We fly spares and medical goods to sites without a runway, at present by hired manned helicopter. We want our own unmanned cargo aircraft that takes off and lands vertically, with a ground dolly.

1. Carry 100 kg in a closed hold that takes a crate of 600 x 500 x 450 mm.
2. Fly 200 km in still air with that load, at 120 km/h or faster.
3. Allow four minutes of hovering a trip, with a quarter of the energy for lift left over.
4. Still land under control after the loss of any one lifting drive, or of one of its energy sources.
5. Touch down at 0.5 m/s, with the lift still on, without lasting damage. Stand empty on ground that slopes 5 degrees.
6. Bear 3.8 g in flight, as light aeroplanes do.
7. Fit a hangar bay 10.5 m wide, 6 m deep and 2.4 m high when it stands on its dolly, which two people push by hand.
8. Aircraft and dolly together weigh no more than 340 kg without load and fuel.
9. Our sites have petrol and a 400 V DC charger. Use either or both. A flat aircraft must be charged in two hours.
10. It stands outdoors and flies in rain.
11. The lifting drives, and whatever reaches more than 2 m out to either side, must come off with hand tools at the site.
12. We need 40 a year. Cost matters, but this is a middle-priced machine: drives and electronics may be bought.
13. Our own light-metal and plastics shop builds it. It has no room for carbon laminating, and costly hard tooling won't pay at this number.

The designer's answer:

## What 100 kg and 200 km ask for

I size the lift for 505 kg: an estimated 375 kg of aircraft, 100 kg of load and 30 kg of fuel. That is 4,950 N. At 3.8 g the wing carries 18.8 kN.

| Option | At the brief's limits | Result |
|---|---|---|
| Battery multicopter | 94 kW for 1.67 h is 157 kWh; at 31 kg per 5 kWh, 970 kg of packs | too heavy |
| Helicopter, one main rotor | if its drive fails it must autorotate, and a low hover leaves no height for that | fails need 4 |
| Wing with four lift rotors | if one stops, its diagonal partner must stop too; two then carry 2,475 N each | drives far too large |
| Wing with eight rotors in coaxial pairs | with the same rotors, half the disc area and up to 1.41 times the power: 3.4 min of hover | misses 4 min |
| Wing with battery pusher | 37 kW for 1.4 h is 52 kWh, 320 kg of packs | too heavy |
| **Wing, eight separate rotors, petrol pusher** | 4.8 min of hover, 40 l of fuel | chosen |

## Four booms under one wing

Four booms carry a rotor at each end. On each side they stand 1,500 mm apart, so 1,400 mm rotors pass with about 100 mm between tips. The rows are 2,940 mm apart, and the loaded centre of gravity lies near their middle.

The inner booms run on to two fins joined by a tailplane. It closes them into a frame, about 1.8 m behind the pusher's disc and 270 mm higher than its top.

Wing area is about 6.7 m². At 140 km/h this needs a lift coefficient of 4,950 / (926 x 6.7) = 0.8, against roughly 1.3 at which such a wing stalls; flight tests must confirm that.

## Lift with one rotor dead

Each rotor carries 619 N in hover. Its 1.54 m² disc takes 7.9 kW ideally, or 10.6 kW at a figure of merit of 0.75. With drives of 90% efficiency, all eight draw 94 kW.

| Axis | Needs | Has |
|---|---|---|
| Lift rotor, hover | 41 N m at 2,440 rpm | 60 N m running, 90 peak |
| Lift rotor, an outer one dead | about 980 N, 66 N m and 21 kW, as the outer booms' lean of 1.7 degrees adds to the yaw | about 1,067 N at 3,200 rpm; over the running 60 N m and 15 kW, so only for a landing |
| Pusher | 125 N m at 2,800 rpm, 37 kW | engine of 37 kW, 140 N m peak |
| Aileron | full dynamic pressure: 926 x 0.665 x 0.13 x 0.065 = 5.2 N m | servo of 10 N m, 20 peak |

The motors drive directly on their own sealed bearings. The pusher has two 6206 bearings, so its thrust goes into the gearbox's case and not into its gears.

Two 5 kWh packs feed four rotors each, and a fused tie joins them. One pack can feed all eight: 8 x 10.6 kW / 0.9 / 400 V = 236 A, within its 250 A, but only for 60 s. The flight control must therefore keep all hovering below the height from which the aircraft can land within that minute; this height has to be worked out and tested before release, with a pack as low as a landing may find it, since below 377 V it would have to give more than 250 A.

## Carrying the booms and the wing joint

Hangers on two spars hold each boom by two M12 bolts, 374 mm apart. If only the front rotor pulls, the front hanger carries 1,067 x 1,787 / 374 = 5.1 kN. Plates, or a keel bar, spread each bolt into both walls of the beam. An outer beam of 60 x 80 x 1.5 sees 1,067 x 1,389 / 9,787 = 151 MPa just ahead of its plate. Its top wall should buckle at 3.6 x 71,000 x (1.5 / 57)² = 177 MPa, so a beam must be loaded to failure before release.

A thrust difference between a boom's ends twists the wing. A closed box spar, 100 x 100 x 3, resists this far better than an open channel would.

Each outer wing slides on by two 12 mm blades. At 3.8 g it carries about 5.3 kN at 1.19 m, or 6.3 kN m. That gives about 350 MPa in a blade at its first screw hole, against some 500 MPa at yield.

## Fuel, batteries and crate in one pod

The tank has its own drained bay between firewall and bulkhead, under a sealed deck. The switchgear lies above that deck. The packs hang on the cargo floor's beams, and the front one reaches into the nose to balance the engine. The nose swings open for loading. The crate stands between the cargo rails: 566 mm wide, 521 mm up to the frames' openings.

The skids are plain loops of 70 x 3 tube, which spring at touchdown and need no damper.

## What can be made forty times

| Pieces | Material, process | What the process asks |
|---|---|---|
| Pod, wing, tail and boom shells | PC, vacuum-formed | open shapes with even walls; 2 degrees of draft on pod and booms |
| Box spars, boom beams, longerons | 7075-T6 tube, sawn | constant sections; so thin a tube is seldom stocked in 7075, and a mill must confirm it |
| Frames, ribs | 6061-T6, laser-cut; load ribs 7075-T6 | flat plates |
| Joiner blades | 7075-T6, milled | flat blades; further set-ups for the threads in the top edge |
| Skids | 6061-T6 tube, bent soft, then aged | 175 mm bend radius |
| Control surfaces | 5052-H32, rolled and welded | straight flanks |
| Rotors, pusher | laminated ash, routed | thick wooden hubs |
| Winglets | PA6, rotation-moulded | blunt trailing edge |
| Collars, boom noses, tail corners | ASA, printed | flat starting face |
| Pusher shaft | 42CrMo4, turned, hobbed, hardened, ground | neck beside the spline |

Forming tools are cheap enough for 40 sets a year. Injection moulds for skins over a metre long aren't.

Motors, controllers, servos, engine, tank, packs, connectors, hinges and castors are bought.

## Leads that part with the airframe

Eight 400 V leads run between the wing's spars and drop into the booms. Blind-mating plugs at wing roots and booms close as the pieces go together. Servos hang in chains on 28 V and CAN. The fuel hose passes the firewall in its own grommet. The nose lead has a free loop beside the hinges.

## Building and mending it

1. Weld the dolly. Bond the pod's frames to the longerons, fit the electrics and close the top.
2. Bolt on the centre wing; close the belly; fit tank, skids, packs and floor.
3. Hang the nose and engine; slide on the outer wings.
4. Bolt on the booms, then the tail; fit the rotors last.

An outer wing slides off once four M6 screws are undone from above; its leads part at the root as it goes. A boom hangs on two M12 bolts, a rotor on six M8. The tail comes off before an inner boom.

## Verdict on each need

| Need | Verdict |
|---|---|
| 1 Load, crate | Met for size; the plywood floor's strength under 100 kg at 3.8 g isn't shown and needs a load test. With the crate right aft its middle lies about 130 mm ahead of the rated load point; this adds some 11 N to each front rotor |
| 2 Range, speed | To be tested. At full power and 0.5 kg/kWh, 29.6 kg of fuel gives 1.6 h, or 224 km at 140 km/h. Drag must stay under an estimated 520 N |
| 3 Hover | 7.5 kWh / 94 kW = 4.8 min by calculation; to be tested |
| 4 One failure | To be tested; thrust margin only about 1.09 with an outer rotor dead, and one minute on a single pack. Wedges that set the outer motors upright would give about 1.16; they aren't in the model yet |
| 5 Touchdown, slope | To be tested; skids should bend from about 0.6 m/s, and the empty aircraft tip back at about 8 degrees |
| 6 3.8 g | To be tested; the joiner is sized above, but buckling of the box spars' upper walls has to be worked out first: without relief from the wing's and booms' own weight, the centre one would see about 340 MPa beside the pod and buckle at about 260, so it may need a thicker wall |
| 7 Hangar | Met: 9.2 x 5.4 x 2.16 m, on four swivel castors |
| 8 Mass | **Missed**: about 391 kg against 340 |
| 9 Charging | To be tested: 10 kWh / (400 V x 20 A) = 1.25 h at full current, which tapers toward the end |
| 10 Rain | To be tested; drives are sealed, and edge strips must close the gaps under the wing |
| 11 Hand tools | Met: four M6 screws free an outer wing; with rotor and fairing unscrewed, four M8 from below free a motor |
| 12 Number, cost | Suits 40 a year; not costed, which must be done before the forming tools are ordered |
| 13 Shop | Met for the airframe: no carbon laminate, no injection moulds; the leg sockets need an extrusion die. The ash rotors and the hardened shaft must be ordered outside |

The missed mass is the price of aluminium and polycarbonate. I thin what carries no flight load, such as the 1 mm boom bellies, but reaching 340 kg needs carbon laminate. The lift is therefore sized for the heavier aircraft. Before we order the forming tools: can you accept about 391 kg, or should we ask an outside laminator for a price on carbon parts?

Other weak spots: flutter is only estimated, and the long booms twist the wing under pitch commands. Before the first fast flight, a vibration test on the ground and a full flutter calculation must show a safe margin. Screws through the wooden hubs need a check before each day's flying. There is one engine; if it stops, the aircraft must land on its packs. None of this is settled in the model yet: it still has the heavier aluminium and polycarbonate parts and the single engine, and it lacks the hover height limit and any change that the vibration test and flutter calculation may call for.

design.py (build123d, millimetres) builds the pieces and their assembly, and ends with product, the parts list, where each made piece names the folder of its shop programs. Its other words: bodies: what moves as one, the first standing still; joins: how the copies of a body hold; joints: a tree, each at 0 in the pose drawn; stops: copies that meet at the end of a range; loops: pins that close a linkage; cables: drawn only; order: each copy with the way it comes from, and how far; show: about six seconds of the product at work; yearly: how many are made in a year; spec: the ratings, loads, sizes and flows of such a product; drives: what moves each axis; tools: tool points with their payload; balances: it walks, flies, swims or balances. Part 1 of 5:

FILE: design.py
"""Unmanned cargo aircraft with eight lift rotors and a pusher, on its ground dolly. x forward, y left, z up."""

import functools
import math
from collections import defaultdict, namedtuple
from contextlib import contextmanager

from build123d import *


BOND = 0.09  # half of a glue line
PRINT_BOND = 2 * BOND  # a printed face is stepped, and takes more glue
PROUD = 0.16  # hatches and the bay cover come off their tools this much thicker
EDGE_BREAK = 0.25  # on the cut edges of the dolly's rails and the control surfaces
SKIN = 1.5  # wing and tail shells, and the booms' fairings and saddles
BOOM_SKIN = 1  # the booms' bellies and tail ends, which are bonded on and carry no load
DRAFT = math.tan(math.radians(2))  # shells lean in from their widest line
SIDES = (-1, 1)  # right, left

# Wing and tail. In a panel x counts forward from the hinge line of its control surfaces, y along the span.
Panel = namedtuple("Panel", "length root tip camber")  # root, tip: (leading edge, thickness)
CENTRE = Panel(1620, (770, 130), (770, 130), 0.18)
OUTER = Panel(2577, CENTRE.tip, (430, 74), CENTRE.camber)
TAILPLANE = Panel(998, (245, 52), (245, 52), 0)
FIN = Panel(500, (510, 76), TAILPLANE.tip, 0)
WING_X, WING_Z, WING_DROOP, PANEL_GAP = -640, 1500, 1.7, 2
COVE, COVE_HALF = 8, 18.7  # where the skin ends over a control surface's nose
RIB, SERVO_RIB, RIB_RIM, RIB_END = 2, 4, 11, -95
NOSE_WINDOWS, NOSE_WINDOW_CORNER = ((470, 530), (555, 615)), 25  # in the centre wing's ribs; the post between them carries the nose's lift
LOAD_RIB, LOAD_RIB_X, LOAD_RIB_BESIDE, LOAD_RIB_SLOT = 8, (42, 470), 22, 24  # beside each pair of hangers
CENTRE_RIBS = (RIB / 2 + BOND, 200, 650, 1120, CENTRE.length - RIB / 2)  # each side has its own middle rib
SKIN_SPLIT = 1239  # the ailerons begin here
BOOM_Y, BOOM_STATION = 1180, 1058  # inner boom on the centre wing; outer boom on its panel
BOX_X, REAR_SPAR, SPAR_Z = 404, 80, 7  # middle of the box spars, front of the rear spar
BOX_SPAR, BOX_WALL, SPAR_CAP = (100, 100), 3, (10, 1500, 20)  # wide, for the torque of the booms
CAP_TAPER, CAP_TIP = 200, 1  # each end of a spar cap: length of its taper, thickness of its tip
OUTER_BOX, OUTER_BOX_WALL, OUTER_BOX_LONG = (BOX_SPAR[0], 80), 2.5, 1400
C_START, C_DEPTH, C_FLANGE, C_WALL, C_RADIUS = 1100, (76, 48), 35, 2.5, 10  # the channel that carries on to the tip
REAR_CHANNEL, REAR_WALL = (25, 35), 2.5
JOINER, JOINER_PLAY, JOINER_IN, JOINER_OUT, JOINER_SCREWS, LOCK_SCREWS = 12, 0.5, 400, 320, (60, 285), (60, 360)  # a blade at each web
JOINER_THREAD, JOINER_HOLES = (6, 18), ((4, 50, 70), (4, 36, 50))  # inner and outer row of lightening holes: count, diameter, pitch
STRIP, STRIP_FLANGE, SKIN_TIE = 0.8, 16, 300  # folded strips that join the skins to the spars: wall, bonding land, length
FRONT_TIE, REAR_TIE = (36, 0), (24, 7)  # leg on the spar, slope of the land
CENTRE_TIES, OUTER_TIES, TIP_TIE = (425, 885, 1410), (190, 550, 877), 1650
COVE_SPAR_X = 19.5  # closes the wing ahead of each aileron
ROOT_PLUG, ROOT_PLUG_X, LANE_Z = (54, 28, 30), 236, 2  # wide, high, deep
DRAG_PIN_X, DRAG_PIN_D = 640, 12
HANGER, HANGER_TOP, HANGER_DROP, BOOM_HANGER_DROP, HANGER_PITCH, HANGER_HOLE = (25, 35), 20, 80, 58, 18, 50
BEARING_PLATE, FOOT_PLATE = (50, 60, 6), (30, 60, 4)  # bring a bolt's load into both side walls of a tube
CABLE_WINDOW, CABLE_HOLE = (213, 298), 80
LANES = {"tail": 288, "inner front": 276, "inner rear": 262, "outer front": 248, "outer rear": 234, "servo": 222}
POD_RISER = (255, 62)  # cable hole in the lower skins
BOOM_PLUG, BOOM_PLUG_X, BOOM_PLUG_Z = (54, 24, 40), {"inner": 283, "outer": 254}, -70  # mates as a boom is lifted to the wing
# Winglet: span, rise, leading edge, trailing edge, upright thickness
WINGLET = ((0, 0, 430, -130, 74), (50, 6, 416, -130, 73), (100, 27, 386, -131, 75), (150, 69, 335, -134, 82),
           (200, 138, 264, -138, 78), (260, 228, 178, -143, 64), (320, 317, 96, -148, 50), (380, 404, 10, -152, 40))
WINGLET_WALL, WINGLET_SCREWS = 2, (120, 270, 395)
WINGLET_EDGE = 10  # the mould needs a blunt trailing edge
LIGHT_AT, LIGHT_D = (190, 62), 24

# Control surfaces: ten like stations of servo, pushrod and horn
FLAP_CHORD, FLAP_NOSE, FLAP_WALL, FLAP_EDGE, FLAP_CAP, FLAP_PLAY = 130, 17, 0.8, 1, 6, 0.5
AILERON, TAIL_FLAP, HINGE_ROD = 665, 495, 6
AILERON_HORNS, ELEVATOR_HORNS, RUDDER_HORN = (1420, 2150), (323, 778), 400
SERVO_X, SERVO_ARM, SERVO_BACK, SERVO_CASE, SERVO_SCREWS, ARM, ARM_HOLE = 125, 50, 79, (100, 70, 30), (115, 195), 6, 46
SERVO_SOCKETS = (25, 55)  # in and out, from the arm
AILERON_THROW, TAIL_THROW = 20, 25
HATCH_X, HATCH_Y, HATCH_GAP, HATCH_CORNER, HATCH_EDGE, HATCH_SCREWS = (65, 218), (-132, 46), 1.5, 3.5, 4.5, (98, 196)  # under each servo; y from its arm
CLEAT, CLEAT_X = (20, 14), (84, 210)  # wide, deep
HORN_FOOT, HORN_WIDE, HORN_SOLE = (-84, -14), 20, 3

# Tail
TAIL_X, FIN_FOOT_Z, FIN_CANT, TAIL_DROOP, TAIL_GAP, CORNER_R, CORNER_WALL = -3210, -28, 6, 2.5, 1.5, 105, 2.4
TAIL_SPAR, TAIL_STUB, TAIL_TUBE, TAIL_TUBE_WALL, TAIL_BEND = 65, 280, 28, 2.9, 150
SPIGOT_D, ELBOW_WALL, TAIL_SOCKET, TAIL_PIN = 22, 4, 80, 4  # elbows and feet reach into the tubes, bonded and pinned
FOOT_D, FOOT_HIGH, FOOT_THREAD = 40, 34, (10, 20)
TAIL_PLUG, TAIL_PLUG_HOLE = (16, 24), 28
FIN_PORTS = [(x, FIN.length - 16, 16) for x in (37, 112)]  # for a look at the rudder's hinge and the elbow's joint
CORNER_TURN = 90 - FIN_CANT - TAIL_DROOP
_cant, _droop = math.radians(FIN_CANT), math.radians(TAIL_DROOP)
CORNER_REACH = (BOOM_Y - FIN.length * math.sin(_cant) - TAIL_GAP - TAILPLANE.length * math.cos(_droop)) / (math.cos(_droop) + math.sin(_cant))
CORNER_LEG = CORNER_REACH - CORNER_R * math.tan(math.radians(CORNER_TURN / 2))
TAIL_Z = WING_Z + FIN_FOOT_Z + (FIN.length + CORNER_REACH) * math.cos(_cant) + (TAILPLANE.length + CORNER_REACH) * math.sin(_droop)

# Hulls. Rows: x, half width, bottom, top, fullness below, fullness above (2 is an ellipse).
# The widest line is level at `parting` between the two x of `level`, and runs out to the two heights of `ends`.
Hull = namedtuple("Hull", "rows parting level ends")
POD = Hull(((-1130, 88, 1072, 1248, 2, 2), (-1040, 162, 996, 1310, 2.1, 2.15), (-900, 262, 884, 1390, 2.3, 2.55), (-644, 374, 728, 1473, 2.6, 3.1),
            (-300, 426, 648, 1500, 2.9, 3.3), (130, 434, 624, 1503, 3.1, 3.2), (500, 430, 620, 1511, 3.1, 3.2), (840, 420, 617, 1508, 3.1, 3),
            (1100, 388, 611, 1470, 2.9, 2.7), (1300, 332, 612, 1388, 2.7, 2.4), (1450, 258, 644, 1288, 2.5, 2.3), (1620, 138, 778, 1130, 2.2, 2.1),
            (1760, 22, 934, 978, 2, 2)), 1040, (-644, 1450), (1160, 956))
POD_WALL, DOOR_WALL, COWL_WALL = 3, 2, 2
# A boom's heights count from the wing's chord plane.
BOOM = Hull(((-2000, 72, -168, -33, 2.8, 2.8), (-1940, 79, -169, -24, 2.75, 2.55), (-1860, 96, -170, 4, 2.65, 2.2), (-1770, 115, -171, 42, 2.55, 2),
             (-1700, 120, -171, 54, 2.5, 2), (-1630, 117, -171, 46, 2.5, 2), (-1520, 106, -170, 20, 2.55, 2.05), (-1380, 96, -169, -2, 2.6, 2.15),
             (-1150, 89, -168, -20, 2.7, 2.3), (-800, 86, -166, -29, 2.7, 2.3), (-300, 86, -163, -31, 2.7, 2.3), (200, 86, -159, -29, 2.7, 2.3),
             (500, 87, -157, -25, 2.7, 2.3), (720, 89, -155, -16, 2.7, 2.3), (930, 96, -154, 0, 2.6, 2.15), (1060, 106, -154, 20, 2.55, 2.05),
             (1170, 117, -154, 46, 2.5, 2), (1240, 120, -153, 54, 2.5, 2), (1310, 112, -150, 40, 2.45, 2), (1400, 82, -136, -2, 2.3, 2),
             (1490, 38, -110, -48, 2.1, 2)), -85, (-2000, 1490), (-85, -85))
BOOM_NOSE, BOOM_TAIL = BOOM.rows[-1][0], BOOM.rows[0][0]
SADDLE_X, HUMP_TOP, TAIL_BOOM_END = (-800, 200), 42, -3300
TAIL_BOOM = Hull(tuple((x, *BOOM.rows[0][1:]) for x in (TAIL_BOOM_END, -2650, BOOM_TAIL)), BOOM.parting, (TAIL_BOOM_END, BOOM_TAIL), BOOM.ends)
NOSE_CAP = Hull(((0, *BOOM.rows[-1][1:]), (30, 22, -98, -63, 2, 2), (48, 11, -89, -72, 2, 2), (56, 3, -82, -77, 2, 2)), BOOM.parting, (-1, 0), (-85, -80))
TAIL_CAP = Hull(((-112, 9, -126, -106, 2, 2), (-102, 27, -143, -84, 2.1, 2.1), (-80, 47, -156, -61, 2.3, 2.3), (-45, 64, -163, -42, 2.6, 2.6),
                 (0, *BOOM.rows[0][1:])), BOOM.parting, (0, 1), (-116, -85))
BLISTER = Hull(((70, 28, -66, 66, 2.6, 2.6), (125, 30, -68, 68, 2.6, 2.6), (165, 27, -62, 62, 2.5, 2.5), (195, 21, -45, 45, 2.3, 2.3), (225, 13, -14, 14, 2, 2)), 0, (70, 225), (0, 0))
TAIL_CAP_X = (-112, -107, -101, -93, -83, -71, -58, -44, -30, -15, 0)
# Openings under the wing: corners of the left half (x, y), and their radius
# The soft edge strip that closes their gap against rain isn't drawn
POD_SADDLE = ((134, 245), (30, 312), (-230, 312), (-470, 262), (-560, 205), (-622, 110)), 30
INNER_SADDLE = ((108, 32), (35, 67), (-60, 77), (-290, 77), (-420, 64), (-575, 26)), 14
OUTER_SADDLE = ((-40, 26), (-90, 55), (-180, 68), (-350, 68), (-470, 51), (-575, 26)), 14
VENT_X, VENT_Z, VENT = 1262, (-28, -45), (54, 8)
COOLING_D, COOLING_IN, COOLING_OUT = 44, (305, 365, 425), (130, 275, 335, 395, 455, 515)  # from a rotor toward the wing; its wash goes in on top and out below

# Booms and lift units
BEAM, BEAM_WALL, BEAM_FRONT, BEAM_END = (60, 80), {"inner": 2, "outer": 1.5}, 1325, {"inner": -3180, "outer": -1800}
KEEL_X = (-1600, -140)  # a flat bar under each inner beam stiffens it for the tail
BEAM_TOP = -BOOM_HANGER_DROP - BEARING_PLATE[2]
BEAM_BOTTOM = BEAM_TOP - BEAM[1]
FORMER, FORMER_RIM, FORMER_COLLAR, FORMER_SCREW_TURN = 12, 17, 6, 16
FORMERS, TAIL_FORMERS = (1030, 225, -825, -1490, BEAM_FRONT + BOND + FORMER / 2, -1791), (-2030, -2700, -3060)
BOOM_LANE_Y, BOOM_LANE_Z, TAIL_LANE_Z = 44, -85, -102  # inboard of the beam
ROTOR_X = (1240, -1700)
ROTOR_TURNS = ((-26, 0), (40, 0), (-50, 0), (-36, 0))  # front and rear, from the right boom to the left
ROTOR_SPEED, PUSHER_SPEED = 3200 * 6, 2800 * 6  # degrees a second
MOTOR_TORQUE = (60, 90)  # running and peak, N m
MOUNT, MOUNT_ANGLE, MOUNT_LONG, MOUNT_BOLTS = 1, (40, 4), 110, (28, -24)  # an angle on each side wall holds the motor just above the beam
MOTOR_D, MOTOR_HIGH, MOTOR_CIRCLE, MOTOR_PILOT = 160, 83, 120, 22
MOTOR_CORE, CORE_Z, AIR_GAP = (146, 44), 18, 1  # diameter and length of the wound core, and its height over the base
BELL_TOP, BELL_CONE = 13, (14, 17)  # the cone (wide, high) follows the fairing's hump
HUB_D, HUB_HIGH, HUB_CIRCLE, HUB_SPIGOT, CLAMP, PUSHER_CLAMP = 76, 31, 60, 30, 4, 6
SPIGOT_R = HUB_SPIGOT / 2 - 0.2
CONTROLLER, CONTROLLER_FINS, CONTROLLER_BACK, CONTROLLER_SOCKET = (190, 70, 44), 20, 355, 10
# Blades: radius, chord, thickness, pitch angle, fullness, taper to the trailing edge, sweep, droop
Blades = namedtuple("Blades", "hub circle rows")
LIFT_BLADES = Blades(44, HUB_CIRCLE, ((0, 100, 50, 0, 4, 0, 0, 0), (30, 98, 49, 0, 3.9, 0, 0, 0), (62, 86, 42, 3, 3, 0.1, 0, 0), (100, 82, 31, 12, 2.3, 0.3, -2, 0),
                     (150, 100, 22, 19, 2, 0.5, -7, -1.5), (220, 118, 17, 19, 2, 0.6, -11, -2), (320, 112, 13, 17, 2, 0.6, -9, 1), (430, 97, 10.5, 15, 2, 0.6, -6, 4),
                     (540, 78, 8, 13, 2, 0.6, -4, 6), (620, 60, 6.5, 12, 2, 0.6, -6, 5), (670, 42, 5, 11, 2, 0.55, -14, -1), (700, 20, 3.5, 11, 2, 0.5, -26, -9)))
PUSHER_BLADES = Blades(72, 75, ((0, 116, 80, 0, 4, 0, 0, 0), (35, 113, 78, 0, 3.9, 0, 0, 0), (72, 96, 64, 7, 3, 0.1, 0, 0), (115, 86, 43, 23, 2.3, 0.3, 0, 0),
                       (170, 96, 27, 35, 2, 0.5, -2, 0), (240, 108, 20, 34, 2, 0.6, -4, 0), (330, 108, 15, 29, 2, 0.6, -4, 0), (430, 98, 12, 24, 2, 0.6, -2, 0),
                       (530, 82, 9, 21, 2, 0.6, 0, 0), (610, 64, 7, 19, 2, 0.6, 0, 0), (655, 48, 5.5, 18, 2, 0.55, -2, 0), (680, 28, 4, 17, 2, 0.5, -5, 0)))

# Pod frame, all. Each x is a frame's rear face.
FRAME, FRAME_RING, FIREWALL_X, BULKHEAD_X, LEG_FRAME_X, DOOR_FRAME_X, DOOR_SEAM = 4, 50, POD.level[0], -294, 651, 836, 4.5
DOOR_X, CONE_X, CONE_RIM = DOOR_FRAME_X + FRAME + DOOR_SEAM, POD.level[1], 20
LONGERON, LONGERON_WALL, LONGERON_Y, LONGERON_TOP = 40, 3, 150, WING_Z - HANGER_DROP
FLOOR_BEAM_WALL, FLOOR_BEAM_END, SILL_RIM, SILL_HALF = 2, 1048, 25, 260
TUBE_BOND, TUBE_CLEAR = 2 * BOND, 0.5  # all round a stock tube in a frame: where it is bonded, and where it only passes through
FLOOR_Z, FLOOR, FLOOR_HALF, FLOOR_BEAM_Y, FLOOR_SCREWS, ROOF_Z, BULKHEAD_TOP = 835, 9, 325, 300, (-230, 30, 300, 630), 1365, 1442
PAYLOAD_X = 0  # puts the centre of gravity between the rotors
# The packs hang on the floor beams. The front one reaches into the nose as the loading sill, and balances the empty aircraft.
PACK, PACK_X, PACK_Z, PACK_LUG, PACK_LUGS, PACK_SOCKET = (380, 440, 140), (445, 950), 760, (30, 3), 80, (60, -46)
SERVICE_PLUG, SERVICE_PLUG_X = (80, 110), 130  # in a pocket of each pack's lid
PACK_HOLE = (350, 1085)
# The tank has a bay of its own between firewall and bulkhead, under a sealed deck; the electrics lie above that deck.
TANK, TANK_Z, TANK_BILGE, TANK_SCREWS = (226, 680, 300), 875, 140, (150, 100)
DECK_Z, DECK, DECK_GASKET, DECK_LID, DECK_LAP, DECK_WINDOW, DECK_X = 1036, 2, (2, 1.6), 1.5, 18, (258, 716), -443  # gasket: free, squeezed
FILLER_AT, BAY_VENT_AT, BAY_VENT_D, DRAIN_X, BREATHER = (-450, 11), (-590, 8), 30, -320, (-350, 190)  # on the belly's left flank: x, turn
FUEL_HOLE, HOSE_GROMMET = (30, 985), (8, 16)
BAY_ARCH, RING_LAND, BAY_SCREWS = (20, 24), 4, (8, 24, 40)
DOOR_OPEN, DOOR_HINGE_Y, HINGE_Z, HINGE_HIGH, HINGE_LEAF, HINGE_EDGE_Y, HINGE_SCREW_Y, HINGE_SCREWS = 95, 434, 130, 72, 4.3, 378, 390, (12, 36, 60)
STRIKER_Y, STRIKER_GUIDE, LOCK_X, LOCK_Z, LOCK_STROKE, LOCK_FORK = -385, (18, 16.4), 14, 74, 18, (24, 8)  # fork: wide, and its reach past the striker's axis
TRAY_Z, TRAY_WIDE, TRAY_WALL, TRAY_FLANGE, TRAY_SCREWS = 1120, 300, 2, 34, 110
SEAL, SEAL_WIDE = 6.4, 10  # soft foam, squeezed by 30%
PROBE_D, PROBE_NIPPLE, PROBE_TIP, PROBE_SOCKET = 12, (3, 14), 1965, 20
COWL_RING, COWL_SCREWS, COWL_VENT_D, COWL_VENT_Y = 15, (25, 70, 110, 155), 80, 50
COWL_SEAM, COWL_TAIL_X, COWL_TAIL_RING = 1, -1124, (20, 12)
COWL_VENTS = ((-800, 1360), (-915, 1310), (-725, 860), (-835, 935))  # air in on top, out below
SILENCER_Y, EXHAUST_Z, EXHAUST_END, EXHAUST_D, EXHAUST_HOLE, EXHAUST_HOLE_Y = 44, 985, -1015, 28, 90, 32  # cooling air leaves round the pipes
SWITCH_X, SWITCH_TURN = {"Stop button": -20, "Master switch": -100, "Ground inlet": -180, "Door release": 700}, 13  # in the left flank
ANTENNA_AT, ANTENNA_LONG, ANTENNA_STUD = (720, 90), 70, (10, 12)  # under the belly: x, turn

# Engine and pusher
PUSHER_Z, PUSHER_TURN, FLANGE_X = POD.ends[0], -75, -1144
ENGINE_MOUNT, ENGINE_LUGS, ENGINE_LONG, GEAR_CIRCLE = (40, 30), 110, 330, 120
BEARING, BEARING_SPAN, SEAL_LAND, HOUSING_D, HOUSING_FLANGE, FLANGE = (30, 62, 16), 73, 38, 74, (140, 10), (100, 12)  # ISO 15 size 6206
HOUSING_PILOT = (80, 5)  # centres the housing in the gearbox
SPLINE, SPLINE_MODULE, SPLINE_TEETH, SPLINE_PLAY = (-72, -40), 1.25, 20, 0.04  # involute, hardened, in the gearbox's oil
NECK_D, SHAFT_THREAD, SHAFT_NUT = 21.5, -12, (45, 9)  # size KMK 6: a grub screw presses its insert on the thread
SEAT_FIT = 0.01  # k5, ground
RACE = 40.3  # between the rings of the bearing
ENGINE_X = FIREWALL_X - ENGINE_MOUNT[1]
GEAR_X = ENGINE_X - ENGINE_LONG
SPINNER_D, SPINNER_LONG = 110, 62

# Skids and dolly
# The skids spring back from the controller's touchdown at 0.5 m/s; a harder one bends them, and each is changed by its two bolts.
SKID_Y, SKID_TUBE, SKID_WALL, SKID_BEND, SKID_LEAN, LEG_LONG = 720, 70, 3, 175, 43, (920, 765)  # rear, front
SOCKET_FOOT, SOCKET_LONG, SOCKET_WIDE, SOCKET_SCREWS = 45, 120, 116, 48
COLLAR = ((-24, 3), (-12, 6), (-1, 15), (14, 26))  # blends a leg into the belly: depth from the skin, width round the leg
LEG_X = (FIREWALL_X + FRAME + SOCKET_FOOT, LEG_FRAME_X + FRAME + SOCKET_FOOT)
RAIL_LONG, RAIL_WIDE, RAIL_FLANGES, RAIL_WALL, RAIL_Z, PAD, TIE, TIE_WALL = 1390, 140, (70, 50), 3, 180, (870, 40, 12), 40, 2
TIE_LAND = 5  # for the weld between a tie and the rail's end
TIE_NOTCH = TIE + TIE_LAND
FRONT_CHOCK, REAR_CHOCK, CHOCK_LAP, CHOCK_PLAY = (115, 74, 28), (150, 90, 40), 28, 0.25  # under the bends of the skids
HOVER = 1000  # the aircraft only stands on the dolly, and lifts off it
SKID_Z = RAIL_Z + RAIL_WALL + PAD[2] + SKID_TUBE / 2
CASTOR_X, CASTOR_TRAIL, WHEEL, CASTOR_TURNS = 630, 32, (125, 32), (200, 75, 40, 85)
CASTOR_PLATE, CASTOR_STEM = (90, 128, 8), 30
CASTOR_HIGH = RAIL_Z - CASTOR_PLATE[2]

# Bought boxes: size, and (y, z) on a frame or (x, y) on the tray. All
FUSE_BLOCK, FUSE_BLOCK_Z, FUSE_WAYS = (200, 50, 55), (1220, 1310), (57, 12)
FUSE_SOCKETS = {"pack": (85, 0), "generator": (30, 0), "tie": (0, 0), "converter": (-30, 12), "bus": (-30, -12), "charge": (-85, 0)}
LIFT_LEAD, TIE_LEAD, PACK_LEAD, POWER_SOCKET = 13, 14, 18, 20
CONTACTOR, CONTACTOR_AT, CONTACTOR_SOCKETS = (58, 58, 60), (250, 1100), ((-14, -10), (14, -10), (0, 16))
GENERATOR_CASE, GENERATOR_CONTROLLER_AT = (170, 70, 44), (200, 1250)  # finned like a lift controller; upright on the firewall, which spreads its heat
CONVERTER, CONVERTER_AT, CONVERTER_SOCKETS = (110, 70, 35), (200, 1310), ((0, -18), (0, 18))
BACKUP, BACKUP_AT, BACKUP_HOLE = (110, 70, 60), (290, 1230), (170, 1230)  # in the hold, where it can be changed
RECEIVER, RECEIVER_AT, TWIN_SOCKETS, ANTENNA_SOCKET = (80, 50, 25), (-290, 1230), ((-18, -10), (-18, 10)), (18, -16)
SERVICE_HOLE, LOOM_HOLE, SWITCH_HOLE, GROMMET, FIREWALL_GROMMET = (0, 1130), (0, 1385), (345, 1140), (22, 30), (54, 64)  # grommets: bore and hole
SUPPLY_BOARD, SUPPLY_AT, SUPPLY_HOLES = (240, 150), (0, 1275), ((113, 68), (0, 28))
FLIGHT_BOARD, FLIGHT_AT, FLIGHT_HOLES = (130, 110), (0, 1130), ((59, 49),)  # on the bulkhead, near the centre of gravity
AVIONICS = {"Radio": ((100, 60, 28), (1040, 105)), "Satellite receiver": ((80, 60, 30), (1040, -105)),
            "Air data unit": ((60, 40, 24), (1260, 0)), "Height radar": ((90, 60, 30), (1240, -90))}
PITOT_SOCKETS = ((18, -10), (18, 10))  # ram, static
SUPPLY_PLUGS = {"left wing": (-72, 60), "left tail": (-46, 60), "nose": (0, 60), "lock": (22, 60), "right tail": (46, 60), "right wing": (72, 60),
                "left converter": (-103, 30), "right converter": (103, 30), "backup": (-103, 4), "ground": (-103, -20),
                "left button": (-52, 4), "right button": (-52, -20), "left receiver": (103, 4), "right receiver": (103, -20),
                "left coil": (-92, -60), "left block": (-62, -60), "left link": (-30, -60), "engine": (0, -60), "right link": (30, -60), "right block": (62, -60), "right coil": (92, -60)}
FLIGHT_PLUGS = {"left link": (-30, 46), "right link": (30, 46)}
BOARD, BOARD_CORNER, POST, TAB, TAB_OUT = 2, 3, 6, 3, 9
SLEEVES = {8: (14, 2.5), 10: (18, 3.5), 12: (22, 4.5)}  # by screw: outside and wall of the sleeve that keeps it from crushing a tube
RIVET_NUTS = {4: (6, 9), 5: (7, 11), 6: (9, 13)}  # by thread: hole and length
CLEAR = {3: 3.4, 4: 4.5, 5: 5.5, 6: 6.6, 8: 9, 10: 11, 12: 13.5}
PITCH = {3: 0.5, 4: 0.7, 5: 0.8, 6: 1, 8: 1.25, 10: 1.5, 12: 1.75}


# ---------------------------------------------------------------- curves and sections

UP = (Align.CENTER, Align.CENTER, Align.MIN)
X, Y, Z = Vector(1, 0, 0), Vector(0, 1, 0), Vector(0, 0, 1)


@functools.cache
def bending(rows):
    """Second derivatives of the natural splines through a table's columns."""
    steps = [b[0] - a[0] for a, b in zip(rows, rows[1:])]
    columns = []
    for values in list(zip(*rows))[1:]:
        carry, load = [0], [0]
        for i in range(1, len(rows) - 1):
            pivot = 2 * (steps[i - 1] + steps[i]) - steps[i - 1] * carry[-1]
            kink = (values[i + 1] - values[i]) / steps[i] - (values[i] - values[i - 1]) / steps[i - 1]
            carry.append(steps[i] / pivot)
            load.append((6 * kink - steps[i - 1] * load[-1]) / pivot)
        second = [0]
        for c, d in zip(carry[::-1], load[::-1]):
            second.insert(0, d - c * second[0])
        columns.append(second)
    return columns


def row_at(rows, x):
    """A table's row at any x, on fair curves through the given rows."""
    i = max(0, min(len(rows) - 2, sum(r[0] <= x for r in rows) - 1))
    h = rows[i + 1][0] - rows[i][0]
    t = (x - rows[i][0]) / h
    return [a + (b - a) * t - h * h * t * (1 - t) * ((2 - t) * m[i] + (1 + t) * m[i + 1]) / 6 for a, b, m in zip(rows[i][1:], rows[i + 1][1:], bending(rows))]


def spaced(first, last, step):
    count = max(1, math.ceil(abs(last - first) / step))
    return [first + (last - first) * k / count for k in range(count + 1)]


def fair(points, **ends):
    return Edge.make_spline(points, parameters=list(range(len(points) + bool(ends.get("periodic")))), scale=False, **ends)


def straight(*points):
    return [Edge.make_line(a, b) for a, b in zip(points, points[1:])]


def oval(turn, fullness):
    """A point of the unit outline: 2 is a circle, 4 nearly a square."""
    c, s = math.cos(math.radians(turn)), math.sin(math.radians(turn))
    r = (abs(c) ** fullness + abs(s) ** fullness) ** (-1 / fullness)
    return r * c, r * s


def widest(hull, x):
    """The height of a hull's widest line."""
    k = int(x > hull.level[1])
    beyond = max(hull.level[0] - x, x - hull.level[1], 0)
    return hull.parting + ((hull.ends[k] - hull.parting) * (beyond / abs(hull.rows[-k][0] - hull.level[k])) ** 1.5 if beyond and hull.ends[k] != hull.parting else 0)


def hull_point(hull, x, turn, side):
    """On the outside of the upper (side 1) or lower half: turn runs from 0 on the left to 180 on the right."""
    half, bottom, top, below, above = row_at(hull.rows, x)
    mid = widest(hull, x)
    high = (top if side > 0 else bottom) - mid
    c, s = oval(turn, above if side > 0 else below)
    return Vector(x, c * (half - DRAFT * abs(high) * s), mid + high * s)


def hull_normal(hull, x, turn, side):
    along = hull_point(hull, x + 0.1, turn, side) - hull_point(hull, x - 0.1, turn, side)
    around = hull_point(hull, x, turn + 0.05, side) - hull_point(hull, x, turn - 0.05, side)
    return around.cross(along).normalized() * side


def hull_arch(hull, x, side, wall=0, rim=0):
    """Half a section, wall inside the surface; its ends stand rim off the widest line."""
    points = []
    for turn in range(0, 181, 10):
        normal = hull_normal(hull, x, turn, side) if turn % 180 else sum((hull_normal(hull, x, turn, s) for s in SIDES), Vector()).normalized()
        across = Vector(0, normal.Y, normal.Z)
        points.append(hull_point(hull, x, turn, side) - across * (wall / across.length ** 2))
    for k in (0, -1):
        points[k] = Vector(x, points[k].Y, widest(hull, x) + side * rim)
    return points


def hull_face(hull, x, wall=0):
    return Face(Wire([fair(hull_arch(hull, x, side, wall)) for side in SIDES]))


def hull_band(hull, x, side, wall):
    """The section of a half shell."""
    outside, inside = hull_arch(hull, x, side, 0, BOND), hull_arch(hull, x, side, wall, BOND)
    return Face(Wire([fair(outside), *straight(outside[-1], inside[-1]), fair(inside[::-1]), *straight(inside[0], outside[0])]))


def half_shell(hull, span, side, wall, step):
    """Lofts the upper or lower half of a hull into the piece that is being built."""
    loft([hull_band(hull, x, side, wall) for x in spaced(*span, step)])


def hull_plate(hull, x, thick, wall, ledge=0):
    """The outline (y, z) of a flat plate that fits inside a shell from x to x + thick. ledge."""
    centre, edges = Vector(0, 0, widest(hull, x)), []
    for side in SIDES:
        pairs = zip(*(hull_arch(hull, at, side, wall + BOND - ledge * (side < 0)) for at in (x, x + thick)))
        points = [min((Vector(0, p.Y, p.Z) for p in pair), key=lambda p: (p - centre).length) for pair in pairs]
        edges.append(fair([Vector(p.Y, centre.Z if k in (0, len(points) - 1) else p.Z) for k, p in enumerate(points)]))
    if ledge:
        lower, upper = edges
        edges = [lower, *straight(lower @ 1, upper @ 1), upper, *straight(upper @ 0, lower @ 0)]
    return Face(Wire(edges))


def opening(corners, radius):
    """A symmetric cut-out with round corners, in plan."""
    with BuildSketch() as plan:
        Polygon(*corners, *[(x, -y) for x, y in corners[::-1]], align=None)
        fillet(plan.vertices(), radius)
    return plan.sketch


def foil_half(lead, thick, camber, inset):
    """One side of a four-digit aerofoil (x, height), from the leading edge to the cove."""
    chord = lead + FLAP_CHORD
    last = (lead - COVE) / chord

    def naca(s):
        return 5 * thick * (0.2969 * s ** 0.5 - 0.126 * s - 0.3516 * s ** 2 + 0.2843 * s ** 3 - 0.1015 * s ** 4)

    def point(u):
        return Vector(lead - last * u * u * chord, naca(last * u * u) * (1 + camber * (1 - u ** 4)) + (COVE_HALF - naca(last)) * u ** 6)

    points = [Vector(lead - inset, 0)]
    for u in (k / 14 for k in range(1, 14)):
        way = (point(u + 1e-4) - point(u - 1e-4)).normalized()
        points.append(point(u) + Vector(-way.Y, way.X) * inset)
    return points + [Vector(COVE, COVE_HALF - inset)]


def foil(panel, y, side, inset=0):
    """The upper (side 1) or lower line of a panel at a station, inset from the outside."""
    root, tip = (foil_half(*end, side * panel.camber, inset) for end in (panel.root, panel.tip))
    return [Vector(p.X, side * p.Y) for p in (a + (b - a) * (y / panel.length) for a, b in zip(root, tip))]


def foil_edge(points):
    nose = points[1] - points[0]
    return fair(points, tangents=[Vector(0.02 * nose.X, nose.Y, nose.Z), points[-1] - points[-2]])


def foil_height(panel, y, x, side, inset=0):
    points = foil(panel, y, side, inset) + [Vector(-FLAP_CHORD, side * (SKIN + BOND - inset))]
    a, b = next((a, b) for a, b in zip(points, points[1:]) if b.X <= x)
    return a.Y + (b.Y - a.Y) * (x - a.X) / (b.X - a.X)


def foil_face(panel, y, inset=0, end=-FLAP_CHORD):
    """A whole section, cut off square at x = end behind the cove."""
    upper, lower = foil(panel, y, 1, inset), foil(panel, y, -1, inset)
    tail = [Vector(end, foil_height(panel, y, end, side, inset)) for side in (1, -1)] if end < COVE else []
    return Face(Wire([foil_edge(upper), *straight(upper[-1], *tail, lower[-1]), foil_edge(lower)]))


def skin_band(panel, y, hand, side, whole):
    """The section of one skin; it runs on to the trailing edge if whole."""
    lines = [[Vector(p.X, hand * y, p.Y if k else side * BOND) for k, p in enumerate(foil(panel, y, side, inset))] for inset in (0, SKIN)]
    tail = [Vector(-FLAP_CHORD, hand * y, side * z) for z in (SKIN + BOND, BOND)] if whole else []
    return Face(Wire([foil_edge(lines[0]), *straight(lines[0][-1], *tail, lines[1][-1]), foil_edge(lines[1]), *straight(lines[1][0], lines[0][0])]))


def bore(at, along, d, depth):
    """Cuts a round hole into the piece that is being built."""
    with Locations(Plane(origin=at, z_dir=along)):
        Cylinder(d / 2, depth, align=UP, mode=Mode.SUBTRACT)


def tapped(at, along, d, depth):
    """A blind thread, drilled three pitches deeper."""
    bore(at, along, d, depth)
    bore(at, along, round(d - PITCH[d], 1), depth + 3 * PITCH[d])


def sleeved(at, along, screw, size, wall):
    """A screw's way through a hollow section; the wall under its head lets the sleeve in."""
    bore(at, along, CLEAR[screw], size)
    bore(at, along, SLEEVES[screw][0] + 0.5, wall)


def screw_sleeve(screw, length):
    outside, wall = SLEEVES[screw]
    with BuildPart() as piece:
        with BuildSketch():
            Circle(outside / 2)
            holes(outside - 2 * wall, (0, 0))
        extrude(amount=length)
    return piece.part


def bolt_plate(size, screw):
    with BuildPart() as plate:
        with BuildSketch():
            RectangleRounded(*size[:2], 3)
            holes(CLEAR[screw], (0, 0))
        extrude(amount=size[2])
    return plate.part


def folded_strip(points, length):
    """Thin sheet along y; points (x, z) are the corners of its middle line."""
    with BuildPart() as strip:
        with BuildSketch(Plane.XZ):
            with BuildLine():
                FilletPolyline(*points, radius=1.5 * STRIP)
            trace(line_width=STRIP)
        extrude(amount=length / 2, both=True)
    return strip.part


def boss(at, along, d, length):
    with Locations(Plane(origin=at, z_dir=along)):
        Cylinder(d / 2, length, align=UP)


def block(xs, ys, zs, mode=Mode.ADD):
    with Locations(tuple(sum(span) / 2 for span in (xs, ys, zs))):
        Box(*(abs(b - a) for a, b in (xs, ys, zs)), mode=mode)


def holes(d, *centres):
    """Cuts round holes into the sketch that is being drawn."""
    with Locations(*centres):
        Circle(d / 2, mode=Mode.SUBTRACT)


def turned(profile):
    """The half section (radius, z) of a round piece."""
    return Face(Wire.make_polygon([(r, 0, z) for r, z in profile]))


def ring(count, circle, first=0):
    return [(circle / 2 * math.cos(a), circle / 2 * math.sin(a)) for a in (math.radians(first + 360 * k / count) for k in range(count))]


def corners(x, y):
    return [(a * x, b * y) for a in SIDES for b in SIDES]


def board_holes(fixings):
    return sorted({point for fixing in fixings for point in corners(*fixing)})


def facing(at, way):
    """The place of a screw whose head bears at `at` and looks along `way`."""
    return Plane(origin=at, z_dir=way).location


def spot(frame, *xyz):
    return (frame * Pos(*xyz)).position


def heading(frame, way):
    return spot(frame, *way) - frame.position


# ---------------------------------------------------------------- wing

C_WEB, C_LONG = BOX_X - OUTER_BOX[0] / 2 - 2 * BOND, OUTER.length - C_START - 0.2
WEBS = (BOX_X + BOX_SPAR[0] / 2, REAR_SPAR)  # the faces that the hangers are screwed to
CENTRE_HANGERS = (-BOOM_Y, -LONGERON_Y, LONGERON_Y, BOOM_Y)
LOCK_Y = [side * (CENTRE.length - y) for side in SIDES for y in LOCK_SCREWS]
JOINER_X = [BOX_X + side * (BOX_SPAR[0] - 2 * BOX_WALL - JOINER - JOINER_PLAY) / 2 for side in SIDES]
BOOM_PLUG_Y = (BEAM[0] + BOOM_PLUG[1]) / 2 + BOND
MID_HINGE = SKIN_SPLIT + (SERVO_RIB + RIB) / 2 + AILERON + 2 * FLAP_PLAY
# Ribs of an outer panel: station, rear end
WING_RIBS = ((RIB / 2, "whole"), (380, "whole"), (720, "whole"), (1120, "whole"), (SKIN_SPLIT, "seam"), (AILERON_HORNS[0] - SERVO_BACK - SERVO_RIB / 2, "servo"),
             (MID_HINGE, "lug"), (AILERON_HORNS[1] - SERVO_BACK - SERVO_RIB / 2, "servo"), (OUTER.length - RIB / 2, "hinge"))


def skin(panel, span, side, hand=1, whole=False, openings=(), hatches=()):
    """One formed skin between two stations. openings: (x, y, diameter). hatches: the stations of its servo arms."""
    with BuildPart() as piece:
        loft([skin_band(panel, y, hand, side, whole) for y in span], ruled=True)
        for x, y, d in openings:
            bore((x, hand * y, side * 10), Z * side, d, 90)
        for y in hatches:
            extrude(hatch_opening(y, hand), amount=100, dir=-Z, mode=Mode.SUBTRACT)
    return piece.part


def hatch_opening(y, hand):
    with BuildSketch() as plan:
        with Locations((sum(HATCH_X) / 2, hand * (y + sum(HATCH_Y) / 2))):
            RectangleRounded(*(b - a + 2 * HATCH_GAP for a, b in (HATCH_X, HATCH_Y)), HATCH_CORNER)
    return plan.sketch


def hanger_holes(webs, stations):
    return [(web + HANGER[0] / 2, y, HANGER_HOLE) for web in webs for y in stations]


def centre_skin(hand, side):
    cables = [(x, y, CABLE_HOLE) for x, y in (POD_RISER, (BOOM_PLUG_X["inner"], BOOM_Y - BOOM_PLUG_Y))]
    openings = hanger_holes(WEBS, CENTRE_HANGERS[2:]) + cables if side < 0 else [(x, y, 14) for x in JOINER_X for y in LOCK_Y[2:]]
    return skin(CENTRE, (BOND, CENTRE.length), side, hand, True, openings)


def make_right_centre_upper_skin():
    return centre_skin(-1, 1)


def make_right_centre_lower_skin():
    return centre_skin(-1, -1)


def make_left_centre_upper_skin():
    return centre_skin(1, 1)


def make_left_centre_lower_skin():
    return centre_skin(1, -1)


def mid_skin(hand, side):
    openings = hanger_holes(WEBS, [BOOM_STATION]) + [(BOOM_PLUG_X["outer"], BOOM_STATION - BOOM_PLUG_Y, CABLE_HOLE)]
    return skin(OUTER, (0, SKIN_SPLIT - BOND), side, hand, True, openings if side < 0 else ())


def tip_skin(hand, side):
    return skin(OUTER, (SKIN_SPLIT + BOND, OUTER.length - BOND), side, hand, hatches=AILERON_HORNS if side < 0 else ())


def make_right_mid_upper_skin():
    return mid_skin(-1, 1)


def make_right_mid_lower_skin():
    return mid_skin(-1, -1)


def make_left_mid_upper_skin():
    return mid_skin(1, 1)


def make_left_mid_lower_skin():
    return mid_skin(1, -1)


def make_right_tip_upper_skin():
    return tip_skin(-1, 1)


def make_right_tip_lower_skin():
    return tip_skin(-1, -1)


def make_left_tip_upper_skin():
    return tip_skin(1, 1)


def make_left_tip_lower_skin():
    return tip_skin(1, -1)


def rib_thickness(end):
    return SERVO_RIB if end in ("servo", "seam") else RIB


def rib_outline(panel, y, end):
    """A rib inside the skins. Its rear end is whole, whole with a hinge hole (thicker under a seam), a hinge lug, or short for a servo."""
    with BuildSketch() as plan:
        add(foil_face(panel, y + rib_thickness(end) / 2, SKIN + BOND, RIB_END if end in ("whole", "hinge", "seam") else COVE))
        if end == "lug":
            SlotCenterToCenter(2 * COVE, 22)
        if end in ("lug", "hinge", "seam"):
            holes(HINGE_ROD + 0.1, (0, 0))
        if end == "servo":
            Rectangle(2 * (FLAP_NOSE + 5 + STRIP_FLANGE * (panel is OUTER)), 100, mode=Mode.SUBTRACT)
            holes(CLEAR[4], *[(x, 0) for x in SERVO_SCREWS])
    return plan.sketch


def rib_window(panel, y, x0, x1, corner=10):
    """A window that leaves the rib's rim."""
    low, high = (side * (min(abs(foil_height(panel, y, x, side)) for x in (x0, x1)) - RIB_RIM) for side in SIDES)
    with Locations(((x0 + x1) / 2, (low + high) / 2)):
        RectangleRounded(x1 - x0, high - low, corner, mode=Mode.SUBTRACT)


def spar_window(x0, x1, depth, z):
    with Locations(((x0 + x1) / 2, z)):
        Rectangle(x1 - x0 + 2 * BOND, depth + 2 * BOND, mode=Mode.SUBTRACT)


def c_depth(y):
    return C_DEPTH[0] + (C_DEPTH[1] - C_DEPTH[0]) * (y - C_START) / C_LONG


CAP_Z = [SPAR_Z + side * (BOX_SPAR[1] - SPAR_CAP[2]) / 2 for side in SIDES]
CAP_X = BOX_X - BOX_SPAR[0] / 2 - 2 * BOND - SPAR_CAP[0] / 2


def spar_windows(box, caps=False):
    """The box spar with its caps, and the rear spar."""
    if box:
        spar_window(BOX_X - box[0] / 2, BOX_X + box[0] / 2, box[1], SPAR_Z)
    for z in CAP_Z * caps:
        spar_window(CAP_X - SPAR_CAP[0] / 2, BOX_X, SPAR_CAP[2], z)
    spar_window(REAR_SPAR - REAR_CHANNEL[0], REAR_SPAR, REAR_CHANNEL[1], 0)


def plug_window():
    with Locations((ROOT_PLUG_X, LANE_Z)):
        RectangleRounded(ROOT_PLUG[0] + 2 * BOND, ROOT_PLUG[1] + 2 * BOND, 6, mode=Mode.SUBTRACT)


def centre_rib(end):
    with BuildPart() as rib:
        with BuildSketch():
            add(rib_outline(CENTRE, 0, "whole"))
            spar_windows(BOX_SPAR, not end)
            for span in ((100, 190), (665, 725)):
                rib_window(CENTRE, 0, *span)
            for span in NOSE_WINDOWS:
                rib_window(CENTRE, 0, *span, NOSE_WINDOW_CORNER)
            if end:
                plug_window()
                holes(DRAG_PIN_D + 0.5, (DRAG_PIN_X, 0))
            else:
                rib_window(CENTRE, 0, *CABLE_WINDOW)
        extrude(amount=RIB / 2, both=True)
    return rib.part


def make_centre_rib():
    return centre_rib(False)


def make_end_rib():
    return centre_rib(True)


def load_rib(panel, y, box, caps=False):
    """Brings the load of a rear hanger into the box spar."""
    (rear, front), lip = LOAD_RIB_X, REAR_CHANNEL[1] / 2 + 6
    with BuildPart() as rib:
        with BuildSketch():
            Polygon((rear, -lip), (REAR_SPAR + 10, -lip), (C_WEB - 34, SPAR_Z - box[1] / 2 - 12), (front, SPAR_Z - box[1] / 2 - 12),
                    (front, SPAR_Z + box[1] / 2 + 12), (C_WEB - 34, SPAR_Z + box[1] / 2 + 12), (REAR_SPAR + 10, lip), (rear, lip), align=None)
            add(foil_face(panel, y + LOAD_RIB / 2, SKIN + 0.6, COVE), mode=Mode.INTERSECT)
            spar_windows(box, caps)
            with Locations((sum(CABLE_WINDOW) / 2, LANE_Z)):
                SlotOverall(CABLE_WINDOW[1] - CABLE_WINDOW[0], LOAD_RIB_SLOT, mode=Mode.SUBTRACT)
            holes(34, (170, LANE_Z))
            holes(24, (122, 0))
        extrude(amount=LOAD_RIB / 2, both=True)
    return rib.part


def make_pod_load_rib():
    return load_rib(CENTRE, 0, BOX_SPAR, True)


def make_inner_load_rib():
    return load_rib(CENTRE, 0, BOX_SPAR)


def make_outer_load_rib():
    return load_rib(OUTER, BOOM_STATION - LOAD_RIB_BESIDE, OUTER_BOX)


def wing_rib(number):
    y, end = WING_RIBS[number - 1]
    nose, thick, boxed = foil(OUTER, y, 1)[0].X, rib_thickness(end), y < OUTER_BOX_LONG
    with BuildPart() as rib:
        with BuildSketch():
            add(rib_outline(OUTER, y, end))
            spar_windows(OUTER_BOX if boxed else None)
            if y > C_START:
                spar_window(C_WEB - C_FLANGE, BOX_X if boxed else C_WEB, c_depth(y - thick / 2), SPAR_Z)
            if number == 1:
                plug_window()
                holes(CLEAR[10], (DRAG_PIN_X, 0))
            if number < len(WING_RIBS):
                for span in [(WEBS[0] + 16 if boxed else C_WEB + 44, min(nose - 50, DRAG_PIN_X - 30))] + [CABLE_WINDOW] * (number > 1) + [(100, 190)] * (end != "servo"):
                    rib_window(OUTER, y, *span)
            else:
                holes(12, (LANES["servo"], 0))
                holes(CLEAR[4], *[(x, 0) for x in WINGLET_SCREWS])
        extrude(amount=thick / 2, both=True)
    return rib.part


def make_wing_rib_a():
    return wing_rib(1)


def make_wing_rib_b():
    return wing_rib(2)


def make_wing_rib_c():
    return wing_rib(3)


def make_wing_rib_d():
    return wing_rib(4)


def make_wing_rib_e():
    return wing_rib(5)


def make_wing_rib_f():
    return wing_rib(6)


def make_wing_rib_g():
    return wing_rib(7)


def make_wing_rib_h():
    return wing_rib(8)


def make_wing_rib_i():
    return wing_rib(9)


def hanger_screw_stations(stations):
    return [y + side * HANGER_PITCH / 2 for y in stations for side in SIDES]


def box_spar(size, wall, span, hangers, screws):
    with BuildPart() as spar:
        with BuildSketch(Plane.XZ.offset(-sum(span) / 2)):
            Rectangle(*size)
            offset(amount=-wall, kind=Kind.INTERSECTION, mode=Mode.SUBTRACT)
        extrude(amount=abs(span[1] - span[0]) / 2, both=True)
        for y in hanger_screw_stations(hangers):
            sleeved((-size[0] / 2, y, -SPAR_Z), X, 8, size[0], wall)
        for y in screws:
            for x in JOINER_X:
                bore((x - BOX_X, y, size[1] / 2), -Z, CLEAR[JOINER_THREAD[0]], wall)
    return spar.part


def make_centre_spar():
    return box_spar(BOX_SPAR, BOX_WALL, (-CENTRE.length, CENTRE.length), CENTRE_HANGERS, LOCK_Y)


def outer_box(hand):
    return box_spar(OUTER_BOX, OUTER_BOX_WALL, (0, hand * OUTER_BOX_LONG), [hand * BOOM_STATION], [hand * y for y in JOINER_SCREWS])


def make_right_box_spar():
    return outer_box(-1)


def make_left_box_spar():
    return outer_box(1)

def make_spar_cap():
    """Its ends taper on the free face, so that the bond takes up the load gradually."""
    thick, long, high = SPAR_CAP
    with BuildPart() as cap:
        with BuildSketch():
            Polygon((thick / 2, 0), (thick / 2, long / 2), (thick / 2 - CAP_TIP, long / 2), (-thick / 2, long / 2 - CAP_TAPER), (-thick / 2, 0), align=None)
            mirror(about=Plane.XZ)
        extrude(amount=high / 2, both=True)
    return cap.part


def make_spar_sleeve():
    return screw_sleeve(8, BOX_SPAR[0] - BOX_WALL)


def make_outer_spar_sleeve():
    return screw_sleeve(8, OUTER_BOX[0] - OUTER_BOX_WALL)


def rear_spar(span, stations):
    with BuildPart() as spar:
        block((-REAR_CHANNEL[0], 0), span, (-REAR_CHANNEL[1] / 2, REAR_CHANNEL[1] / 2))
        block((-REAR_CHANNEL[0], -REAR_WALL), span, (REAR_WALL - REAR_CHANNEL[1] / 2, REAR_CHANNEL[1] / 2 - REAR_WALL), Mode.SUBTRACT)
        for y in hanger_screw_stations(stations):
            bore((0, y, 0), -X, CLEAR[8], REAR_WALL)
    return spar.part


def make_centre_rear_spar():
    return rear_spar((-CENTRE.length, CENTRE.length), CENTRE_HANGERS)


def make_outer_rear_spar():
    return rear_spar((0, OUTER.length), [BOOM_STATION])


def c_section(y):
    half = c_depth(C_START + y) / 2
    with BuildSketch(Plane.XZ.offset(-y)) as section:
        with Locations((-C_FLANGE, 0)):
            RectangleRounded(2 * C_FLANGE, 2 * half, C_RADIUS + C_WALL)
            RectangleRounded(2 * (C_FLANGE - C_WALL), 2 * (half - C_WALL), C_RADIUS, mode=Mode.SUBTRACT)
        Rectangle(2 * C_FLANGE, 4 * half, mode=Mode.INTERSECT)
    return section.sketch


def make_tip_spar():
    with BuildPart() as spar:
        loft([c_section(0), c_section(C_LONG)], ruled=True)
    return spar.part


def tie_line(leg, slope):
    return [Vector(0, -leg), Vector(0, 0), Vector(STRIP_FLANGE, 0).rotate(Axis.Z, slope)]


def make_front_skin_tie():
    return folded_strip(tie_line(*FRONT_TIE), SKIN_TIE)


def make_rear_skin_tie():
    return folded_strip(tie_line(*REAR_TIE), SKIN_TIE)


def cove_line(y):
    """Fits between the skins at the outer end of its aileron."""
    lower, upper = ([Vector(out, side * (under_skin(OUTER, y, COVE_SPAR_X + out, side) - (STRIP + BOND) / 2)) for out in (0, STRIP_FLANGE)] for side in SIDES)
    return lower[::-1] + upper


def cove_spar(y):
    return folded_strip(cove_line(y), AILERON + 2 * (FLAP_PLAY - BOND))


def make_inner_cove_spar():
    return cove_spar(MID_HINGE)


def make_outer_cove_spar():
    return cove_spar(OUTER.length)


@functools.cache
def under_skin(panel, y, x, side):
    """How far the inside of a skin lies from the chord plane."""
    edge, low, high = foil_edge(foil(panel, y, side, SKIN)), 0, 1
    while high - low > 1e-5:
        middle = (low + high) / 2
        low, high = (middle, high) if (edge @ middle).X > x else (low, middle)
    return abs((edge @ low).Y)


def tie_place(panel, y, web, slope, hand, side):
    """Sets a skin tie against a web, and tilts it to the skin's taper."""
    x, rise = web + BOND + STRIP / 2, math.tan(math.radians(slope))
    inboard, outboard = (min(under_skin(panel, y + end * SKIN_TIE / 2, x + out, side) - out * rise for out in (STRIP, STRIP_FLANGE)) for end in SIDES)
    tilt = math.degrees(math.atan2(outboard - inboard, SKIN_TIE))
    return Pos(x, hand * y, side * (inboard + outboard - STRIP - BOND) / 2) * Rot(hand * side * tilt + 90 - 90 * side, 0, 0)


def droop(y, z):
    """From an outer panel into the joiner, whose origin is the panel's root."""
    return Vector(y, z).rotate(Axis.Z, -WING_DROOP)


JOINER_TOP, JOINER_OUTER_TOP = SPAR_Z + BOX_SPAR[1] / 2 - BOX_WALL, SPAR_Z + OUTER_BOX[1] / 2 - OUTER_BOX_WALL


def make_joiner():
    """Fills the height of both box spars, and is drawn against their top walls. The posts between its holes carry the shear."""
    low, outer_low, inner = 2 * SPAR_Z - JOINER_TOP + JOINER_PLAY, 2 * SPAR_Z - JOINER_OUTER_TOP + JOINER_PLAY, -PANEL_GAP - JOINER_IN
    outer = [droop(*p) for p in ((-6, outer_low), (JOINER_OUT - 15, outer_low), (JOINER_OUT, outer_low + 4), (JOINER_OUT, JOINER_OUTER_TOP - 4), (JOINER_OUT - 15, JOINER_OUTER_TOP), (-6, JOINER_OUTER_TOP))]
    rows = (Pos(-PANEL_GAP - sum(LOCK_SCREWS) / 2, SPAR_Z), Rot(0, 0, -WING_DROOP) * Pos(sum(JOINER_SCREWS) / 2, SPAR_Z))
    with BuildPart() as blade:
        with BuildSketch() as plan:
            Polygon((inner, low + 4), (inner + 15, low), (-28, low), *outer, (-28, JOINER_TOP), (inner + 15, JOINER_TOP), (inner, JOINER_TOP - 4), align=None)
            fillet([vertex for vertex in plan.vertices() if abs(vertex.X) < 10], 20)
            for row, (count, d, pitch) in zip(rows, JOINER_HOLES):
                with Locations(row), GridLocations(pitch, 0, count, 1):
                    Circle(d / 2, mode=Mode.SUBTRACT)
        extrude(amount=JOINER / 2, both=True)
        for y in LOCK_SCREWS:
            tapped((-PANEL_GAP - y, JOINER_TOP, 0), -Y, *JOINER_THREAD)
        for y in JOINER_SCREWS:
            tapped(droop(y, JOINER_OUTER_TOP), droop(0, -1), *JOINER_THREAD)
    return blade.part


DRAG_PIN = ((0, -16), (4, -16), (5, -15), (5, 0), (9, 0), (9, 1.2), (DRAG_PIN_D / 2, 1.2), (DRAG_PIN_D / 2, 6), (2.5, 20), (0, 20))


def make_drag_pin():
    with BuildPart() as pin:
        revolve(turned(DRAG_PIN), Axis.Z)
    return pin.part


def hanger(drop):
    with BuildPart() as piece:
        block((0, HANGER[0]), (-HANGER[1] / 2, HANGER[1] / 2), (-drop, HANGER_TOP))
        for y in hanger_screw_stations([0]):
            bore((0, y, 0), X, 8, HANGER[0])
        tapped((HANGER[0] / 2, 0, -drop), Z, 12, 31)
    return piece.part


def make_hanger():
    return hanger(HANGER_DROP)


def make_boom_hanger():
    return hanger(BOOM_HANGER_DROP)


def make_bearing_plate():
    return bolt_plate(BEARING_PLATE, 12)


def winglet_loop(y):
    """The wing tip's aerofoil, scaled to the winglet's row: from the trailing edge over the top, round the nose, and back."""
    rise, lead, trail, thick = row_at(WINGLET, y)
    long, high = (lead - trail) / (OUTER.tip[0] + FLAP_CHORD), thick / OUTER.tip[1]
    edge = WINGLET_EDGE / 2 * math.hypot(1, row_at(WINGLET, y + 1)[0] - rise)
    upper, lower = ([Vector(trail + (p.X + FLAP_CHORD) * long, y, rise + p.Y * high) for p in foil(OUTER, OUTER.length, side)] + [Vector(trail, y, rise + side * edge)] for side in (1, -1))
    return upper[::-1] + lower[1:]


def winglet_section(y, hand, wall=0):
    """With wall, the room inside."""
    loop, points = winglet_loop(y), []
    for k, (p, further) in enumerate(zip(loop, winglet_loop(y + 0.1))):
        along, around = (further - p) * 10, loop[min(k + 1, len(loop) - 1)] - loop[max(k - 1, 0)]
        inward = along.cross(around).normalized() * wall
        p += inward - along * inward.Y + X * (1.25 * wall * (k in (0, len(loop) - 1)))
        points.append(Vector(p.X, hand * y, p.Z))
    nose = len(points) // 2
    upper, lower = points[nose::-1], points[nose:]
    return Face(Wire([foil_edge(upper[:-1]), *straight(upper[-2], upper[-1], lower[-1], lower[-2]), foil_edge(lower[:-1])]))


def winglet_body(hand, wall=0):
    """The tip is cut off level. The room inside ends in chamfers, where the powder gathers."""
    root, chamfer = wall * 1.6, []
    if wall:
        chamfer = [Solid.make_loft([winglet_section(y, hand, inset).outer_wire() for y, inset in ((wall, root), (root, wall))], ruled=True)]
    body = Solid.make_loft([winglet_section(y, hand, wall).outer_wire() for y in spaced(root, WINGLET[-1][0] - wall, 32)])
    span, top = WINGLET[-1][0], WINGLET[-1][1] + 2
    for plane in [Plane.XY.offset(top - wall)] + [Plane(origin=(0, hand * (span - 1.75 * wall), top - wall), z_dir=(0, hand, 1))] * bool(wall):
        body = body.split(plane, keep=Keep.BOTTOM)
    return [body, *chamfer]


def light_seat(hand):
    """Where the position light sits under the winglet's bend, and the way that it looks."""
    def under(x, y):
        rise, lead, trail, thick = row_at(WINGLET, y)
        at = (x - trail) * (OUTER.tip[0] + FLAP_CHORD) / (lead - trail) - FLAP_CHORD
        return Vector(x, hand * y, rise + foil_height(OUTER, OUTER.length, at, -1) * thick / OUTER.tip[1])
    x, y = LIGHT_AT
    return under(x, y), (under(x, y + 5) - under(x, y - 5)).cross(under(x + 5, y) - under(x - 5, y)).normalized() * hand


def winglet(hand):
    seat, way = light_seat(hand)
    with BuildPart() as piece:
        add(winglet_body(hand))
        add(winglet_body(hand, WINGLET_WALL), mode=Mode.SUBTRACT)
        bore((LANES["servo"], -hand, 0), Y * hand, 12, 8)
        for x in WINGLET_SCREWS:
            bore((x, -hand, 0), Y * hand, RIVET_NUTS[4][0], 8)
        bore(seat + way * 4, -way, LIGHT_D + 0.5, 12)
    return piece.part


def make_right_winglet():
    return winglet(-1)


def make_left_winglet():
    return winglet(1)


# ---------------------------------------------------------------- control surfaces

FLANK = math.asin(FLAP_NOSE / math.hypot(FLAP_CHORD, FLAP_EDGE)) - math.atan(FLAP_EDGE / FLAP_CHORD)  # the flank's slope


def flap_height(x, inset=0):
    return (FLAP_NOSE - inset) / math.cos(FLANK) + x * math.tan(FLANK)


def flap_face(inset=0, end=-FLAP_CHORD):
    r = FLAP_NOSE - inset
    a, b = (Vector(-r * math.sin(FLANK), side * r * math.cos(FLANK)) for side in SIDES)
    return Face(Wire([Edge.make_three_point_arc(a, (r, 0, 0), b), *straight(b, Vector(end, flap_height(end, inset)), Vector(end, -flap_height(end, inset)), a)]))


def flap(length):
    """One sheet, rolled round the nose and closed at the trailing edge."""
    with BuildPart() as piece:
        with BuildSketch():
            add(flap_face())
            add(flap_face(FLAP_WALL, -FLAP_CHORD - 0.2), mode=Mode.SUBTRACT)
        extrude(amount=length / 2, both=True)
    return piece.part


def make_aileron():
    return flap(AILERON)


def make_tail_surface():
    return flap(TAIL_FLAP)


def make_surface_cap():
    with BuildPart() as cap:
        with BuildSketch():
            add(flap_face(FLAP_WALL + BOND, 12 - FLAP_CHORD))
            holes(HINGE_ROD + 0.3, (0, 0))
        extrude(amount=FLAP_CAP / 2, both=True)
    return cap.part


def make_horn_rib():
    """Fills a control surface under its horn, and takes the horn's couple into both flanks."""
    with BuildPart() as rib:
        with BuildSketch():
            add(flap_face(FLAP_WALL + BOND, HORN_FOOT[0] - 10))
            holes(20, (0, 0))
        extrude(amount=HORN_WIDE / 2, both=True)
    return rib.part


def hinge_rod(length):
    with BuildPart() as rod:
        Cylinder(HINGE_ROD / 2, length, align=UP)
    return rod.part


def make_aileron_rod():
    return hinge_rod(OUTER.length - SKIN_SPLIT + SERVO_RIB / 2)


def make_elevator_rod():
    return hinge_rod(TAILPLANE.length)


def make_rudder_rod():
    return hinge_rod(FIN.length)


# The horn lies with its sole along x; its eye is an arm's length under the hinge once the sole is on the flank.
HORN_EYE = Vector(0, -SERVO_ARM).rotate(Axis.Z, math.degrees(FLANK)) + Y * FLAP_NOSE
